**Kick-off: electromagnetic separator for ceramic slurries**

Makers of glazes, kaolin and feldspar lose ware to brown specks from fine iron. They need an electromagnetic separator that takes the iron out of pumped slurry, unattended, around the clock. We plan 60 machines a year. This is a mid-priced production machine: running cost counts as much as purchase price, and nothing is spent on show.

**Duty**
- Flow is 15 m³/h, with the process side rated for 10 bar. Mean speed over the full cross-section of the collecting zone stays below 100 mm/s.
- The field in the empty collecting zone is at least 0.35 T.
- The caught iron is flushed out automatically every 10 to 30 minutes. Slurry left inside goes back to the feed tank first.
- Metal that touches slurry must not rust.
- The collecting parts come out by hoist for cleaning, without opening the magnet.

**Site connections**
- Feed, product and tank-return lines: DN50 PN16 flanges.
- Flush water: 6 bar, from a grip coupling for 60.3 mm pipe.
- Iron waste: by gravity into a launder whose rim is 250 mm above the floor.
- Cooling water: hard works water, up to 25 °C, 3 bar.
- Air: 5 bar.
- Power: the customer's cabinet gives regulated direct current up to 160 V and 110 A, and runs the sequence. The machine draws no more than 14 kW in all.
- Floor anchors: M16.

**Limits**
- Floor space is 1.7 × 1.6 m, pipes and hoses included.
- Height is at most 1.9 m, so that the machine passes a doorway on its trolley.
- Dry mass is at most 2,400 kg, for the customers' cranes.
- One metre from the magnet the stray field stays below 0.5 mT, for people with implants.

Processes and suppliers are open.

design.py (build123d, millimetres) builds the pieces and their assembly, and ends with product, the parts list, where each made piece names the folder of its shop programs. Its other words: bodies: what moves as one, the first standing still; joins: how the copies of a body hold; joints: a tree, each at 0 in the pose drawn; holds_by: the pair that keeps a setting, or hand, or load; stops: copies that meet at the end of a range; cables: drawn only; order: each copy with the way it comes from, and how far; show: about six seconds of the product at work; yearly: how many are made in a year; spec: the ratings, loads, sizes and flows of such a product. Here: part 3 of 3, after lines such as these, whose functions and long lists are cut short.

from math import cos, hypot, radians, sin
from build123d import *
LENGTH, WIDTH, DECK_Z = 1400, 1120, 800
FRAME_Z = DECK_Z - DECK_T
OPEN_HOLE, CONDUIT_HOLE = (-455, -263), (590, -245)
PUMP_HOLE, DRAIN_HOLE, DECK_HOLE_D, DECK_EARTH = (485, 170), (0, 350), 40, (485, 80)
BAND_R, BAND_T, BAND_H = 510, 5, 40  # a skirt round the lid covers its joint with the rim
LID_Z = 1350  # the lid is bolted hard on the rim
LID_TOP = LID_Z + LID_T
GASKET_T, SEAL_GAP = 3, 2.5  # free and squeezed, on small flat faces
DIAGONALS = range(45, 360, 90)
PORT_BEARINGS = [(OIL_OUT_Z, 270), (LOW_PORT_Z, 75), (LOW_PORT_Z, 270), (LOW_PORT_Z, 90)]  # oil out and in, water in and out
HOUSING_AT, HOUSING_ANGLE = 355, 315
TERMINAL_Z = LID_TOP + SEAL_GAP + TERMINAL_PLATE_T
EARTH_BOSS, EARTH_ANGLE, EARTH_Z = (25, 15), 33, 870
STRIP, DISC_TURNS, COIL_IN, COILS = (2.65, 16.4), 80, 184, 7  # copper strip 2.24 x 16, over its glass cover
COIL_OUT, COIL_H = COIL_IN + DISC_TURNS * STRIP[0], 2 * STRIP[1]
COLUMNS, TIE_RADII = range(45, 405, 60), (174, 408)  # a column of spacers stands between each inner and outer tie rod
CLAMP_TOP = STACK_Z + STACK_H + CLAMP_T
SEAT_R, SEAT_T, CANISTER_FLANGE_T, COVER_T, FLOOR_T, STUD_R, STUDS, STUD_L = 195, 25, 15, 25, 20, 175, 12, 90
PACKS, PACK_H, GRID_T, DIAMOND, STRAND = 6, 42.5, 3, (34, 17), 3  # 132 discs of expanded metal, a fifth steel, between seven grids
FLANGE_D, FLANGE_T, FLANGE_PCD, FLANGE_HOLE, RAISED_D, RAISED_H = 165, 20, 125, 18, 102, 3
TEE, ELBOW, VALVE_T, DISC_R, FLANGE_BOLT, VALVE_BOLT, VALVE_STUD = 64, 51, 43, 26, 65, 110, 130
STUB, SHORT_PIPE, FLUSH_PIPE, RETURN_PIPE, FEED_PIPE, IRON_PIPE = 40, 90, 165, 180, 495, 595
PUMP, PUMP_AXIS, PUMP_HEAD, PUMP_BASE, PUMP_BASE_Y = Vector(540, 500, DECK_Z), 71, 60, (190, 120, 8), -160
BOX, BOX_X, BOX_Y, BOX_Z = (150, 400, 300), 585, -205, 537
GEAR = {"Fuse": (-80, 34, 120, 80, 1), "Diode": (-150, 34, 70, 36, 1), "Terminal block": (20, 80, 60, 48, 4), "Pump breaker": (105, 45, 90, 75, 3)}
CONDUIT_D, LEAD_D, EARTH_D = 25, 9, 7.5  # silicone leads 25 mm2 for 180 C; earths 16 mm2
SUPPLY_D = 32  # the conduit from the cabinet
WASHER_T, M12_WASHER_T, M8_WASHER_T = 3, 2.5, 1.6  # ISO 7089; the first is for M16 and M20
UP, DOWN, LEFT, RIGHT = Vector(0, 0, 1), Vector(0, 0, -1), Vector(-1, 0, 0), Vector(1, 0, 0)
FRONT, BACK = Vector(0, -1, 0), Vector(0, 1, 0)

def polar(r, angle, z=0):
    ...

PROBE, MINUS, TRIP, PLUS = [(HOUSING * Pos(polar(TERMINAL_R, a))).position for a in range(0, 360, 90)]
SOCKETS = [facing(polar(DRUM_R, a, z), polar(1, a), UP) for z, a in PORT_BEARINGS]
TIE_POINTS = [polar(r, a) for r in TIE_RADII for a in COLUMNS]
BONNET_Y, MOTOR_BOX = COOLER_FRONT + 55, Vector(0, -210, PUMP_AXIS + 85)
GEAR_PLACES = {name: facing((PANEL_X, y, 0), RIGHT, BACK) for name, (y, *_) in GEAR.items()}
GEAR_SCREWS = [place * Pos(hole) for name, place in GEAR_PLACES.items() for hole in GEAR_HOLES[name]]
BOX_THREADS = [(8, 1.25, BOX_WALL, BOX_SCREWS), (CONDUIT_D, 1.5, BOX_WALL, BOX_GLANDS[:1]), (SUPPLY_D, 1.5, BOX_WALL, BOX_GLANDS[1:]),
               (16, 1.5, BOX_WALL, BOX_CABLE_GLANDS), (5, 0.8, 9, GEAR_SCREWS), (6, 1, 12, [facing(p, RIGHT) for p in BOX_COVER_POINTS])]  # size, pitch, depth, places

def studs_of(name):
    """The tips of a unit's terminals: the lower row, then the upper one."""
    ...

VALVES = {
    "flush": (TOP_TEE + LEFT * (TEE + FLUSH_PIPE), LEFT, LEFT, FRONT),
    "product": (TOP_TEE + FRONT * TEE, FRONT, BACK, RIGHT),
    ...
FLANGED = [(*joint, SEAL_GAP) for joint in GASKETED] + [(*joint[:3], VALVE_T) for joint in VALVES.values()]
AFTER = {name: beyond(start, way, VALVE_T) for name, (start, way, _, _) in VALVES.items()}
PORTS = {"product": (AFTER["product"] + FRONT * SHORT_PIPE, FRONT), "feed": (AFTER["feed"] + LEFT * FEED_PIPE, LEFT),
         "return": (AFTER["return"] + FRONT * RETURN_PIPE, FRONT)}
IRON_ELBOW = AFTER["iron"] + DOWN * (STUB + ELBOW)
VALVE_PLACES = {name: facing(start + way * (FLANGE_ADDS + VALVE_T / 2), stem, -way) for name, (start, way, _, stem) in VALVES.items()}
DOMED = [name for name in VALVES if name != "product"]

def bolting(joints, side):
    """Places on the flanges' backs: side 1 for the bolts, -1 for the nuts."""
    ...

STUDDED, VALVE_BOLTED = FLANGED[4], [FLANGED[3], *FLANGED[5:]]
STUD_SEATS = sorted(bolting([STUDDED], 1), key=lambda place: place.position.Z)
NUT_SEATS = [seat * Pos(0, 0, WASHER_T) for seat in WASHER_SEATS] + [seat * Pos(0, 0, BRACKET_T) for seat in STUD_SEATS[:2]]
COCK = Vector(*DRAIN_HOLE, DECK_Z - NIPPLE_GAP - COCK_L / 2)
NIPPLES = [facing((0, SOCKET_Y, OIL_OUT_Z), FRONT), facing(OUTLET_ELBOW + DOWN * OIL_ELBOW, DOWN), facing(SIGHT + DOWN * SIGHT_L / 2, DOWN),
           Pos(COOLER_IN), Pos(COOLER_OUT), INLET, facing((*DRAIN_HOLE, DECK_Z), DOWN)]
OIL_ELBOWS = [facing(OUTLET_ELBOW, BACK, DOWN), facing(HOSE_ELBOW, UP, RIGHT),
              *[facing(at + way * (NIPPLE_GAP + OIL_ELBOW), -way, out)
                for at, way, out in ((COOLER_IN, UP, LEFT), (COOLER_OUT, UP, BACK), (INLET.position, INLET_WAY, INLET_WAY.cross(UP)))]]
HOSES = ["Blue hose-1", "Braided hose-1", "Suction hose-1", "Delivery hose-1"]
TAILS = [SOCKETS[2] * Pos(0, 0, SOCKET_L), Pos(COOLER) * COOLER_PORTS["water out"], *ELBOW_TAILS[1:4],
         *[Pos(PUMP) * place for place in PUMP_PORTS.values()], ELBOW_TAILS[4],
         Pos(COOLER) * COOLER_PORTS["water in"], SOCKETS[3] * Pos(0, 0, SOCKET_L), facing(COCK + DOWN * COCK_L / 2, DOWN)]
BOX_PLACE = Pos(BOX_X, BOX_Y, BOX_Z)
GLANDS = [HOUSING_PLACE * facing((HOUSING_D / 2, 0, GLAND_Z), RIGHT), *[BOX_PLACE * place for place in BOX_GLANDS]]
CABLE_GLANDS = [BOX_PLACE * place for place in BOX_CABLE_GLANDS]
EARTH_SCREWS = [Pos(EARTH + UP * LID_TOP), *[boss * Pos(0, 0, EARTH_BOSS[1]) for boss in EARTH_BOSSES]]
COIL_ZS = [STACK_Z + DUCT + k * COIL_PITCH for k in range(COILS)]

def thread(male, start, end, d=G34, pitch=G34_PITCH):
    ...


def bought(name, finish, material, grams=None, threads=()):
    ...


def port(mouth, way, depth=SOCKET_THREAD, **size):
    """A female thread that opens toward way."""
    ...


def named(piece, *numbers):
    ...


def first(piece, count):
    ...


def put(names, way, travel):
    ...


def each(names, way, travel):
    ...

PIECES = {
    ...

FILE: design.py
    "Earth washer": bought("serrated lock washer DIN 6798 A, M8", "zinc steel", "steel"),
    "Grommet": bought("grommet 26 x 40, for 8 mm plate", "black rubber", "rubber NBR"),
    "Gland": bought("conduit gland M25 x 1.5", "black plastic", "PA6", threads=[thread(True, (0, 0, 0), DOWN * 10, CONDUIT_D, 1.5)]),
    "Supply gland": bought("conduit gland M32 x 1.5", "black plastic", "PA6", threads=[thread(True, (0, 0, 0), DOWN * 10, SUPPLY_D, 1.5)]),

    "Terminal box": bought("steel terminal box 400 x 300 x 150, IP65, with mounting plate and earth stud", "#8d8d90 paint", "steel", 4500,
                           [port(place.position, Plane(place).z_dir, deep, d=d, pitch=pitch) for d, pitch, deep, places in BOX_THREADS for place in places]),
    "Box cover": bought("steel cover 400 x 300 with foam seal, IP65", "#8d8d90 paint", "steel", 1500),
    "Fuse": bought("fuse NH00 125 A, 250 V DC, in its base", "white plastic", "PBT-GF30 V0", 400),
    "Diode": bought("diode module 160 A, 1200 V", "black plastic", "PBT-GF30 V0", 200),
    "Terminal block": bought("terminal block, 4 ways, 35 mm2, 125 A", "light grey plastic", "PA6 V0", 250),
    "Pump breaker": bought("three-pole circuit breaker with overload trip, 400 V 1.6 A", "light grey plastic", "PA6 V0", 300),
}

# Weldments, in the order of welding: a copy, the side that it comes from, how far, and what it is welded to.
# Steel is MIG welded, stainless TIG welded, the bore tube and sockets with 309L filler. The paint inside the drum is oil-proof epoxy.
WELDMENTS = {
    "stand": [("Leg-1",), ("End rail-1", BACK, 20, "Leg-1"), ("Cross rail-1", BACK, 20, "Leg-1"), ("Leg-2", BACK, 20, "End rail-1", "Cross rail-1"),
              ("Side rail-1", RIGHT, 20, "Leg-1"), ("Long rail-1", RIGHT, 20, "Leg-1"), ("Side rail-2", RIGHT, 20, "Leg-2"), ("Long rail-2", RIGHT, 20, "Leg-2"),
              ("Leg-3", RIGHT, 20, "Side rail-1", "Long rail-1"), ("Leg-4", RIGHT, 20, "Side rail-2", "Long rail-2"),
              ("End rail-2", RIGHT, 120, "Leg-3", "Leg-4"), ("Cross rail-2", UP, 120, "Leg-3", "Leg-4"),
              *[(rail, UP, 120, "Long rail-1", "Long rail-2") for rail in named("Cross rail", 3, 4)],
              *[(f"Foot-{n}", DOWN, 20, f"Leg-{n}") for n in range(1, 5)],
              ("Deck-1", UP, 20, *first("Long rail", 2), *first("Cross rail", 4)),
              *[(saddle, UP, 20, "Deck-1") for saddle in first("Saddle", 2)], *[(strap, LEFT, 100, "Cross rail-2") for strap in first("Strap", 2)],
              ("Pipe hanger-1", DOWN, 20, "Cross rail-3"), ("Earth boss-1", DOWN, 120, "Deck-1")],
    "drum": [("Shell-1",), *[(socket, polar(1, a), 80, "Shell-1") for socket, (_, a) in zip(first("Socket", 4), PORT_BEARINGS)],
             ("Water loop-1", DOWN, 100, "Socket-3", "Socket-4"), ("Bottom yoke-1", DOWN, 60, "Shell-1"), ("Bore tube-1", UP, 520, "Bottom yoke-1"),
             ("Rim-1", UP, 40, "Shell-1"), *[(ear, polar(1, a), 60, "Bottom yoke-1") for ear, a in zip(first("Ear", 4), DIAGONALS)], ("Gauge pad-1", LEFT, 80, "Shell-1"),
             ("Earth boss-2", polar(1, EARTH_ANGLE), 80, "Shell-1"), ("Baffle-1", UP, 180, "Shell-1"), ("Baffle cap-1", UP, 100, "Shell-1", "Baffle-1")],
    "lid": [("Lid-1",), ("Lid band-1", DOWN, 50, "Lid-1"), ("Top yoke-1", DOWN, 20, "Lid-1"), ("Seat ring-1", UP, 20, "Lid-1"), ("Terminal housing-1", UP, 60, "Lid-1"),
            ("Post-1", UP, 80, "Lid-1"), ("Post cap-1", UP, 60, "Post-1")],
    "canister": [("Canister floor-1",), ("Short pipe-2", DOWN, 20, "Canister floor-1"), ("Flange-5", DOWN, 20, "Short pipe-2"),
                 ("Canister-1", UP, 40, "Canister floor-1"), ("Canister flange-1", UP, 40, "Canister-1")],
    "cover": [("Cover-1",), ("Riser-1", UP, 20, "Cover-1"), ("Elbow-1", UP, 20, "Riser-1"), ("Flange stub-1", FRONT, 20, "Elbow-1"),
              ("Flange-1", FRONT, 20, "Flange stub-1")],
    "spool": [("Short pipe-1",), ("Flange-2", BACK, 20, "Short pipe-1"), ("Flange-3", FRONT, 20, "Short pipe-1")],
    "upper manifold": [("Tee-1",), ("Flush pipe-1", LEFT, 20, "Tee-1"), ("Relief socket-1", UP, 20, "Flush pipe-1"), ("Flange-4", BACK, 20, "Tee-1"), ("Flange-9", FRONT, 20, "Tee-1"),
                       ("Flange-7", LEFT, 20, "Flush pipe-1")],
    "lower manifold": [("Tee-2",), ("Pipe nipple-1", FRONT, 20, "Tee-2"), ("Tee-3", FRONT, 20, "Pipe nipple-1"), ("Short pipe-4", FRONT, 20, "Tee-3"),
                       ("Flange stub-3", DOWN, 20, "Tee-2"), ("Flange stub-2", LEFT, 20, "Tee-3"), ("Flange-6", UP, 20, "Tee-2"),
                       ("Flange-11", LEFT, 20, "Flange stub-2"), ("Flange-13", FRONT, 20, "Short pipe-4"), ("Flange-15", DOWN, 20, "Flange stub-3")],
    "flush port": [("Spigot-1",), ("Flange-8", RIGHT, 20, "Spigot-1")],
    "product port": [("Short pipe-3",), ("Flange-10", BACK, 20, "Short pipe-3"), ("Flange-17", FRONT, 20, "Short pipe-3")],
    "feed port": [("Feed pipe-1",), ("Flange-12", RIGHT, 20, "Feed pipe-1"), ("Flange-18", LEFT, 20, "Feed pipe-1")],
    "return port": [("Return pipe-1",), ("Flange-14", BACK, 20, "Return pipe-1"), ("Flange-19", FRONT, 20, "Return pipe-1")],
    "iron port": [("Elbow-2",), ("Iron pipe-1", LEFT, 20, "Elbow-2"), ("Flange stub-4", UP, 20, "Elbow-2"), ("Flange-16", UP, 20, "Flange stub-4")],
}


def welded(name):
    (base,), *rest = WELDMENTS[name]
    return {"group": name, "steps": [{"put": [base]}, *[put(*step[:3]) for step in rest]]}


def slid_on(names, seats, start, travel, aside):
    """Bolts, washers and nuts come in from the side, then along the pipe."""
    return [{"put": [name], "path": [tuple(Plane(seat).z_dir * travel), tuple(aside * 1.3 * (seat.position - start).dot(aside))]} for name, seat in zip(names, seats)]


def bolted(k):
    """The steps that close the k-th flanged joint."""
    start, _, heads, gap = joint = FLANGED[k]
    four = range(4 * k + 1, 4 * k + 5)
    length, aside = (FLANGE_BOLT, RIGHT) if gap == SEAL_GAP else (VALVE_BOLT, BACK if heads == DOWN else UP)
    proud = length + 1 - 2 * FLANGE_T - gap
    if joint == STUDDED:  # the studs go in through the holes of the port's outer flange
        steps = [{"put": ["Post bracket-1"], "path": [tuple(move) for move in (BACK * 20, DOWN * 30, RIGHT * 130, UP * 300)]}, put(first("Valve stud", 4), FRONT, 220),
                 *slid_on(named("Flange washer", 33, 34), STUD_SEATS[2:], start, proud, aside),
                 *slid_on(named("Flange nut", 33, 34, 35, 36), NUT_SEATS[-4:], start, proud, aside)]
    elif gap == SEAL_GAP:
        steps = slid_on(named("Flange bolt", *four), bolting([joint], 1), start, length + 1, aside)
    else:
        steps = slid_on(first("Valve bolt", 4 * VALVE_BOLTED.index(joint) + 4)[-4:], bolting([joint], 1), start, length + 1, aside)
    return [*steps, *slid_on(named("Flange washer", *four), bolting([joint], -1), start, proud, aside),
            *slid_on(named("Flange nut", *four), bolting([joint], -1), start, proud - WASHER_T, aside)]


def on_top(name, *parts):
    """Those parts of a valve that has a domed switch box."""
    return [f"{part}-{DOMED.index(name) + 1}" for part in parts] if name in DOMED else []


def valve_steps(name):
    n = list(VALVES).index(name) + 1
    unit = [f"{part}-{n}" for part in ("Valve body", "Valve disc", "Actuator", "Solenoid valve")]
    unit += on_top(name, "Switch box", "Indicator", "Indicator dome") or ["Slim switch box-1", "Second coil-1"]
    way = VALVES[name][1]
    path = {"feed": [LEFT * 35, FRONT * 60, LEFT * 160, BACK * 100, LEFT * 500], "iron": [DOWN * 60, BACK * 90, LEFT * 1100]}.get(name, [way * 400])  # these two pass the hanger
    return [put(unit + named("Actuator cap", 2 * n - 1, 2 * n), way, 35), welded(f"{name} port"),
            {"put": [f"@{name} port"], "path": [tuple(move) for move in path]}, *bolted(n + 2)]


def round_of(piece, k):
    """The k-th round of copies, one to a column."""
    return first(piece, len(COLUMNS) * (k + 1))[-len(COLUMNS):]


def spacers(level):
    return round_of("Duct spacer", level)


def ties(k):
    return [put(round_of("Tie rod", k), UP, 400), put(round_of("Tie sleeve", k), UP, 350)]


ORDER = [
    welded("stand"), {"put": ["@stand"]}, put(first("Grommet", 2), UP, 20),
    welded("drum"), put("@drum", UP, 100), *[put(first(piece, 4), DOWN, 60) for piece in ("Ear spacer", "Ear washer", "Ear bolt")],
    put("Hex nipple-7", DOWN, 40), put(["Drain cock-1", "Drain ball-1"], DOWN, 100), put("Hose tail-11", DOWN, 30),
    # The discs are wound on the former of clamp plate, inner rods and sleeves. The winding is drawn tight, dipped and baked,
    # drawn tight again, and craned in by its eye nuts.
    {"group": "winding", "steps": [{"put": ["Clamp plate-1"]}, put(first("Coil foot", 12), DOWN, 20), *ties(0), put(spacers(0), UP, 340),
                                   *[step for k in range(1, COILS + 1) for step in ({"put": [f"Coil disc-{k}"], "in_place": "wound"}, put(spacers(k), UP, 340))],
                                   *ties(1), put("Clamp plate-2", UP, 70), put(first("Tie washer", 12), UP, 40), put(first("Tie nut", 12), UP, 40),
                                   put(first("Eye nut", 3), UP, 20)]},
    put("@winding", UP, 520), put(first("Coil pad", 3), UP, 40), put("Lid gasket-1", UP, 20),
    welded("lid"), {"group": "fitted lid", "steps": [{"put": ["@lid"]}, put("Bore gasket-1", DOWN, 50)]},
    put("@fitted lid", UP, 60), put(first("Lid bolt", 8), UP, 60), *each(first("Lid nut", 8), DOWN, 25),
    put(first("Long eye bolt", 2), UP, 70), *each(first("Eye bolt nut", 2), DOWN, 30),
    # The coil's flexible tails are drawn up through the hand hole and bolted to the bushings above the housing; their slack goes back in with the plate.
    {"group": "terminals", "steps": [{"put": ["Terminal plate-1"]}, put(first("Bushing", 2), UP, 60), put("Thermal trip-1", UP, 180), put("Level switch-1", UP, 160)]},
    put("Terminal gasket-1", UP, 70), put("@terminals", UP, 230), put(first("Terminal screw", 4), UP, 80),
    *[put(f"{piece}-{n}", way, travel) for n, way, travel in ((1, UP, 80), (2, DOWN, 100), (3, polar(1, EARTH_ANGLE), 60)) for piece in ("Earth washer", "Earth screw")],
    put("Gland-1", RIGHT, 30), put("Housing gasket-1", UP, 20), put("Housing cover-1", UP, 20), put(first("Cover screw", 4), UP, 20),
    put(first("Eye bolt", 2), UP, 40), put(["Breather stem-1", "Breather cap-1"], UP, 40), put(first("Stud", STUDS), UP, 40),
    welded("canister"), put("@canister", UP, 860),
    {"group": "matrix", "steps": [{"put": ["Matrix rod-1"]}, put("Matrix nut-1", DOWN, 30), put("Pole-1", UP, 680),
                                  put("Matrix grid-1", UP, 480),
                                  *[put(f"{piece}-{n}", UP, 480) for k in range(1, PACKS + 1) for piece, n in (("Mesh pack", k), ("Matrix grid", k + 1))],
                                  put("Pole-2", UP, 220), put("Matrix nut-2", UP, 40), put("Pole seal-1", DOWN, 190), put("Pole seal-2", UP, 190)]},
    put("@matrix", UP, 760), put(first("Pole plug", 2), UP, 80), put("Pole ring-1", UP, 80), put("Cover gasket-1", UP, 80),
    welded("cover"), put("@cover", UP, 80), put(first("Stud washer", STUDS), UP, 40), put(first("Stud nut", STUDS), UP, 36),
    put("Flange gasket-1", FRONT, 20), welded("spool"), put("@spool", UP, 200), *bolted(0),
    put("Flange gasket-2", FRONT, 20), welded("upper manifold"), put("@upper manifold", UP, 200), *bolted(1),
    put("Flange gasket-3", DOWN, 20), welded("lower manifold"), put("@lower manifold", DOWN, 100), *bolted(2),
    *[step for name in ("product", "flush", "iron", "return", "feed") for step in valve_steps(name)],
    put(first("Post washer", 2), BACK, 20), put(first("Post screw", 2), BACK, 20), put("Relief valve-1", UP, 40),
    put("Pipe clamp-1", FRONT, 100), put("Pipe clamp-2", BACK, 100), put(named("U-bolt nut", 5, 6), BACK, 20), put(named("U-bolt nut", 7, 8), FRONT, 20),
    put("Cooler-1", UP, 200), put(first("U-bolt", 2), UP, 200), put(first("U-bolt nut", 4), DOWN, 22), put("Oil pump-1", UP, 200), put(first("Pump screw", 4), UP, 30),
    *[put(name, Plane(place).z_dir * side, 30) for name, place, side in [
        ("Hex nipple-1", NIPPLES[0], 1), ("Oil elbow-1", OIL_ELBOWS[0], -1), ("Hex nipple-2", NIPPLES[1], 1), ("Sight glass-1", NIPPLES[1], 1),
        *[step for k in range(2, 6) for step in ((f"Hex nipple-{k + 1}", NIPPLES[k], 1), (f"Oil elbow-{k}", NIPPLES[k], 1))],
        *[(f"Hose tail-{n}", tail, 1) for n, tail in enumerate(TAILS[:-1], 1)]]],
    # Each clip is slid on its hose first, and tightened once the hose is on the tail
    *[put(f"Hose clip-{n}", Plane(tail).z_dir, 40) for n, tail in enumerate(TAILS[:2 * len(HOSES)], 1)], put("Blue hose-1", FRONT, 60),
    *[{"put": [name], "in_place": "threaded"} for name in HOSES[1:]],  # each is bent, and pushed on its tails in turn
    put(["Level gauge-1", "Gauge glass-1"], LEFT, 40), put(first("Gauge bolt", 2), LEFT, 40),
    {"group": "box", "steps": [{"put": ["Terminal box-1"]}, put("Gland-2", UP, 20), put(["Supply gland-1", *first("Cable gland", 3)], BACK, 20),
                               put([f"{name}-1" for name in GEAR], RIGHT, 140), put(first("Panel screw", len(GEAR_SCREWS)), RIGHT, 140)]},
    {"put": ["@box"], "path": [tuple(LEFT * 90), tuple(DOWN * 40)]}, put(named("Box screw", 1, 2), FRONT, 20), put(named("Box screw", 3, 4), BACK, 20),
    put("Box cover-1", RIGHT, 60), put(first("Box cover screw", 4), RIGHT, 40),
    put(["Rating plate-1", "Rail tag-1", "Drum tag-1", "Rim tag-1"], LEFT, 20), put(["Drum tag-2", "Rim tag-2"], FRONT, 20),
    # The machine is craned by the lid's four eyes under a spreader frame; upright wire slings pass the valves.
    # Last, 120 L of transformer oil go in at the breather's hole; the oil is no piece
]


def cable(d, finish, *points):
    """Each point is a place and the way that the cable runs there."""
    return {"d": d, "finish": finish, "through": [["frame", tuple(Vector(at)), tuple(Vector(way))] for at, way in points]}


def coil_end(z):
    return polar(COIL_OUT, HOUSING_ANGLE, z)


GLAND_AT, CABLE_AT, EARTH_AT = [[place.position for place in places] for places in (GLANDS, CABLE_GLANDS, EARTH_SCREWS)]
((FUSE_IN,), (FUSE_OUT,)), ((ANODE,), (CATHODE,)), (BLOCK_IN, BLOCK_OUT), (BREAKER_IN, BREAKER_OUT) = [
    [[(BOX_PLACE * place * Pos(p)).position for p in row] for row in studs_of(name)] for name, place in GEAR_PLACES.items()]
LEAD_R, SLACK_Z = 420, CLAMP_TOP + 25
CONDUIT = [(GLAND_AT[0] + RIGHT * 8, RIGHT), (GLAND_AT[0] + RIGHT * 30, RIGHT), (GLAND_AT[0] + Vector(105, -12, -4), (1, -0.2, -0.3)),
           ((528, -298, 1258), (0.25, -0.1, -1)), ((536, -295, 1100), DOWN), ((543, -268, 930), (0.15, 0.2, -1)), ((*CONDUIT_HOLE, DECK_Z + 10), (0.15, 0, -1)),
           ((*CONDUIT_HOLE, FRAME_Z), DOWN), (GLAND_AT[1] + UP * 26, DOWN), (GLAND_AT[1] + UP * 8, DOWN)]


def tail(bushing, side, z):
    """A flexible lead from a bushing to the coil's end at z, with a loop of 300 slack over the clamp plate."""
    def at(r, turn, height):
        return polar(r, HOUSING_ANGLE + side * turn, height)
    drop = [(at(LEAD_R, 9, height), DOWN) for height in (SLACK_Z - 110, z + 65) if z < SLACK_Z - 200]
    return cable(LEAD_D, "copper", (bushing + UP * (TERMINAL_Z - 46), DOWN), (at(290, 4, SLACK_Z + 10), at(-1, 0, -0.2)), (at(235, 15, SLACK_Z), at(1, 110, 0)),
                 (at(285, 24, SLACK_Z), at(1, 18, 0)), (at(LEAD_R - 15, 14, SLACK_Z - 10), at(1, -55, -0.6)), *drop, (coil_end(z), at(1, -105, -0.2)))


def core(d, finish, start, across, above, terminal):
    """A wire from the terminal housing through the conduit, off its axis, to the box."""
    run = [(GLAND_AT[0] + LEFT * 14, RIGHT), *CONDUIT[1:-1], (GLAND_AT[1] + DOWN * 14, DOWN)]
    inside = [(Vector(at) + BACK * across + Vector(way).cross(BACK).normalized() * above, way) for at, way in run]
    return cable(d, finish, (start, GLAND_AT[0] + LEFT * 30 - start), *inside, (terminal, DOWN))


def line_in(d, finish, gland, terminal):
    """A line from a gland in the box's side, under the units, to its terminal."""
    below = Vector(terminal.X, terminal.Y + 45, BOX_Z - 95)
    return cable(d, finish, (gland + BACK * 26, FRONT), (gland + FRONT * 14, FRONT), (below, FRONT), (terminal, UP))


CABLES = [
    # The separate rectifier cabinet holds the mains fuses, and cuts the coil when the trip or the level switch opens or the pump stops.
    # Its lines to the box and the valves' air and signal lines are laid on site. Cable lugs are left out
    cable(CONDUIT_D, "black rubber", *CONDUIT),
    core(LEAD_D, "red rubber", PLUS + UP * (TERMINAL_Z + 33), -5, 0, FUSE_OUT),
    core(LEAD_D, "black rubber", MINUS + UP * (TERMINAL_Z + 33), 5, 0, BLOCK_OUT[0]),
    *[core(2.5, "white rubber", switch + Vector(0, 8 * side, TERMINAL_Z + 24), 0, 7.5 * side, at) for switch, side, at in zip((TRIP, PROBE), (-1, 1), BLOCK_OUT[1:])],
    cable(2.5, "white rubber", (TRIP + Vector(0, 8, TERMINAL_Z + 24), (1, -1, 1)), (PROBE + Vector(0, -8, TERMINAL_Z + 24), (1, -1, -1))),
    # The diode lies across the coil, behind the fuse, and takes its current when the supply is cut
    cable(LEAD_D, "red rubber", (CATHODE, UP), (FUSE_OUT, (0.3, 1, -0.4))),
    cable(LEAD_D, "black rubber", (ANODE, DOWN), ((ANODE + BLOCK_IN[0]) / 2 + DOWN * 65, BACK), (BLOCK_IN[0], UP)),
    # The ends of the cabinet's lines: plus, minus, earth and the pump's supply in the conduit, and the two cores of the trip circuit
    *[line_in(d, finish, GLAND_AT[2] + Vector(x, 0, z), end) for d, finish, x, z, end in [
        (LEAD_D, "red rubber", 0, -5, FUSE_IN), (LEAD_D, "black rubber", 0, 5, BLOCK_IN[0]), (EARTH_D, "green rubber", -8, 0, BLOCK_IN[3]),
        (EARTH_D, "grey rubber", 8, 0, BREAKER_IN[1])]],
    *[line_in(2.5, "white rubber", CABLE_AT[2] + UP * z, end) for z, end in zip((-1.5, 1.5), BLOCK_IN[1:])],
    # Glass-sleeved tails of stranded copper, brazed to the lowest and highest disc, and brazed links from each disc to the next
    tail(PLUS, -1, COIL_ZS[0] + STRIP[1] / 2), tail(MINUS, 1, COIL_ZS[-1] + COIL_H - STRIP[1] / 2),
    *[cable(LEAD_D, "copper", (coil_end(z + COIL_H - STRIP[1] / 2), UP), (coil_end(above + STRIP[1] / 2), UP)) for z, above in zip(COIL_ZS, COIL_ZS[1:])],

    # The pump's cable with its earth core, and the earths of stand, shell and lid
    cable(9, "black rubber", (PUMP + MOTOR_BOX + FRONT * 35, FRONT), ((PUMP_HOLE[0] + 5, PUMP_HOLE[1], DECK_Z + 10), DOWN),
          ((PUMP_HOLE[0] + 5, PUMP_HOLE[1], FRAME_Z), DOWN), ((575, 115, 650), (0.7, -1, -0.6)),
          (CABLE_AT[0] + BACK * 26, FRONT), (CABLE_AT[0] + FRONT * 20, FRONT), (BREAKER_OUT[1], DOWN)),
    cable(EARTH_D, "green rubber", (EARTH_AT[1] + DOWN * 5, (0, -1, -1)), (CABLE_AT[1] + BACK * 26, FRONT), (CABLE_AT[1] + FRONT * 20, FRONT),
          (BLOCK_OUT[3], DOWN)),
    cable(EARTH_D, "green rubber", (EARTH_AT[1] + DOWN * 5, (0, 1, -1)), *[((PUMP_HOLE[0] - 6, PUMP_HOLE[1], z), UP) for z in (FRAME_Z - 10, DECK_Z + 10)],
          (EARTH_AT[2] + polar(5, EARTH_ANGLE), (-1, -1, 0))),
    cable(EARTH_D, "green rubber", (EARTH_AT[2] + polar(5, EARTH_ANGLE), polar(1, EARTH_ANGLE, 3)), (polar(BAND_R + 25, EARTH_ANGLE, LID_Z), UP),
          (polar(BAND_R + 5, EARTH_ANGLE, LID_TOP + 8), -polar(1, EARTH_ANGLE)), (EARTH_AT[0] + UP * 5, -polar(1, EARTH_ANGLE))),
]


def inside(fitting):
    return tuple((fitting * Pos(0, 0, 15)).position)


FEED_IN, PRODUCT_OUT, RETURN_OUT = [tuple(PORTS[name][0]) for name in ("feed", "product", "return")]

product = {
    "name": "Electromagnetic slurry separator",
    "yearly": 60,
    "pieces": PIECES,
    "bodies": {"frame": [], **{f"{name} disc": [f"Valve disc-{n}", *on_top(name, "Indicator")] for n, name in enumerate(VALVES, 1)}, "drain ball": ["Drain ball-1"]},
    "joins": [
        *[[step[0], onto, "weld"] for steps in WELDMENTS.values() for step in steps for onto in step[3:]],
        ["Lid gasket-1", "Shell-1", "glue"], ["Bore gasket-1", "Lid-1", "glue"],
        *[[f"Pole seal-{n}", f"Pole-{n}", "press"] for n in (1, 2)],
        # The tie rods clamp the winding, and the varnish that it is dipped in bonds it.
        *[[name, "Clamp plate-1", "glue"] for name in first("Tie sleeve", len(TIE_POINTS)) + spacers(0)],
        *[[spacer, f"Coil disc-{k}", "glue"] for k in range(1, COILS + 1) for spacer in (spacers(k - 1)[0], *spacers(k))],
        ["Rating plate-1", "Cross rail-1", "glue"], ["Rail tag-1", "End rail-1", "glue"],
        *[[tag, "Shell-1", "glue"] for tag in first("Drum tag", 2)], *[[tag, "Lid band-1", "glue"] for tag in first("Rim tag", 2)],
        *[[f"{part}-{2 * k + end}", name, "clamp"] for k, name in enumerate(HOSES) for end in (1, 2) for part in ("Hose clip", "Hose tail")],
    ],
    # Air pressure on the actuator's pistons holds each disc against its stop
    "joints": [*[{"name": name, "type": "hinge", "on": "frame", "moves": f"{name} disc", "at": tuple(place.position), "axis": tuple(VALVES[name][3]),
                  "range": [0, 90], "holds_by": [f"Valve disc-{n}", f"Actuator-{n}"]} for n, (name, place) in enumerate(VALVE_PLACES.items(), 1)],
               {"name": "drain", "type": "hinge", "on": "frame", "moves": "drain ball", "at": tuple(COCK), "axis": tuple(BACK), "range": [0, 90],
                "holds_by": ["Drain ball-1", "Drain cock-1"]}],

    "stops": [*[{"joint": name, "at": at, "between": [f"Valve disc-{n}", f"Actuator-{n}"]} for n, name in enumerate(VALVES, 1) for at in (0, 90)],
              *[{"joint": "drain", "at": at, "between": ["Drain ball-1", "Drain cock-1"]} for at in (0, 90)]],
    "cables": CABLES,
    "order": ORDER,
    # One cycle: feed; drain back to the tank, with air coming in by the product valve; cut the field and flush the iron out.
    # The flush shuts before the iron valve, which stays open on standby, so that no liquid is shut in and warmed.
    "show": [{"move": {"feed": 90, "product": 90}, "seconds": 1.2}, {"move": {"feed": 0, "return": 90}, "seconds": 1.2},
             {"move": {"return": 0, "product": 0}, "seconds": 1.2}, {"move": {"flush": 90, "iron": 90}, "seconds": 1.2},
             {"move": {"flush": 0}, "seconds": 0.7}, {"move": {"iron": 0}, "seconds": 0.7}],
    "spec": {
        "volts": 121, "watts": 11500, "grams": 2100000,
        "mates": [[flange, "PCD 125"] for flange in named("Flange", 17, 18, 19)],
        "loads": [{"in": "Canister-1", "bar": 10}],
        "flows": [
            {"of": "slurry", "bar": 10, "in": FEED_IN, "out": PRODUCT_OUT, "open": {"feed": 90, "product": 90}, "shut": {"feed": 0, "product": 0}},
            {"of": "slurry", "bar": 6, "in": PRODUCT_OUT, "out": RETURN_OUT, "open": {"product": 90, "return": 90}, "shut": {"product": 0, "return": 0}},
            {"of": "oil", "in": inside(SOCKETS[1]), "out": inside(SOCKETS[0])},
            {"of": "oil", "in": inside(SOCKETS[1]), "out": inside(TAILS[10]), "open": {"drain": 90}, "shut": {"drain": 0}},
            {"of": "water", "bar": 3, "in": inside(TAILS[8]), "out": inside(TAILS[9])},
            {"of": "water", "bar": 6, "in": tuple(AFTER["flush"]), "out": tuple(IRON_ELBOW + LEFT * (ELBOW + IRON_PIPE - 30)),
             "open": {"flush": 90, "iron": 90}, "shut": {"flush": 0, "iron": 0}},
        ],
    },
}
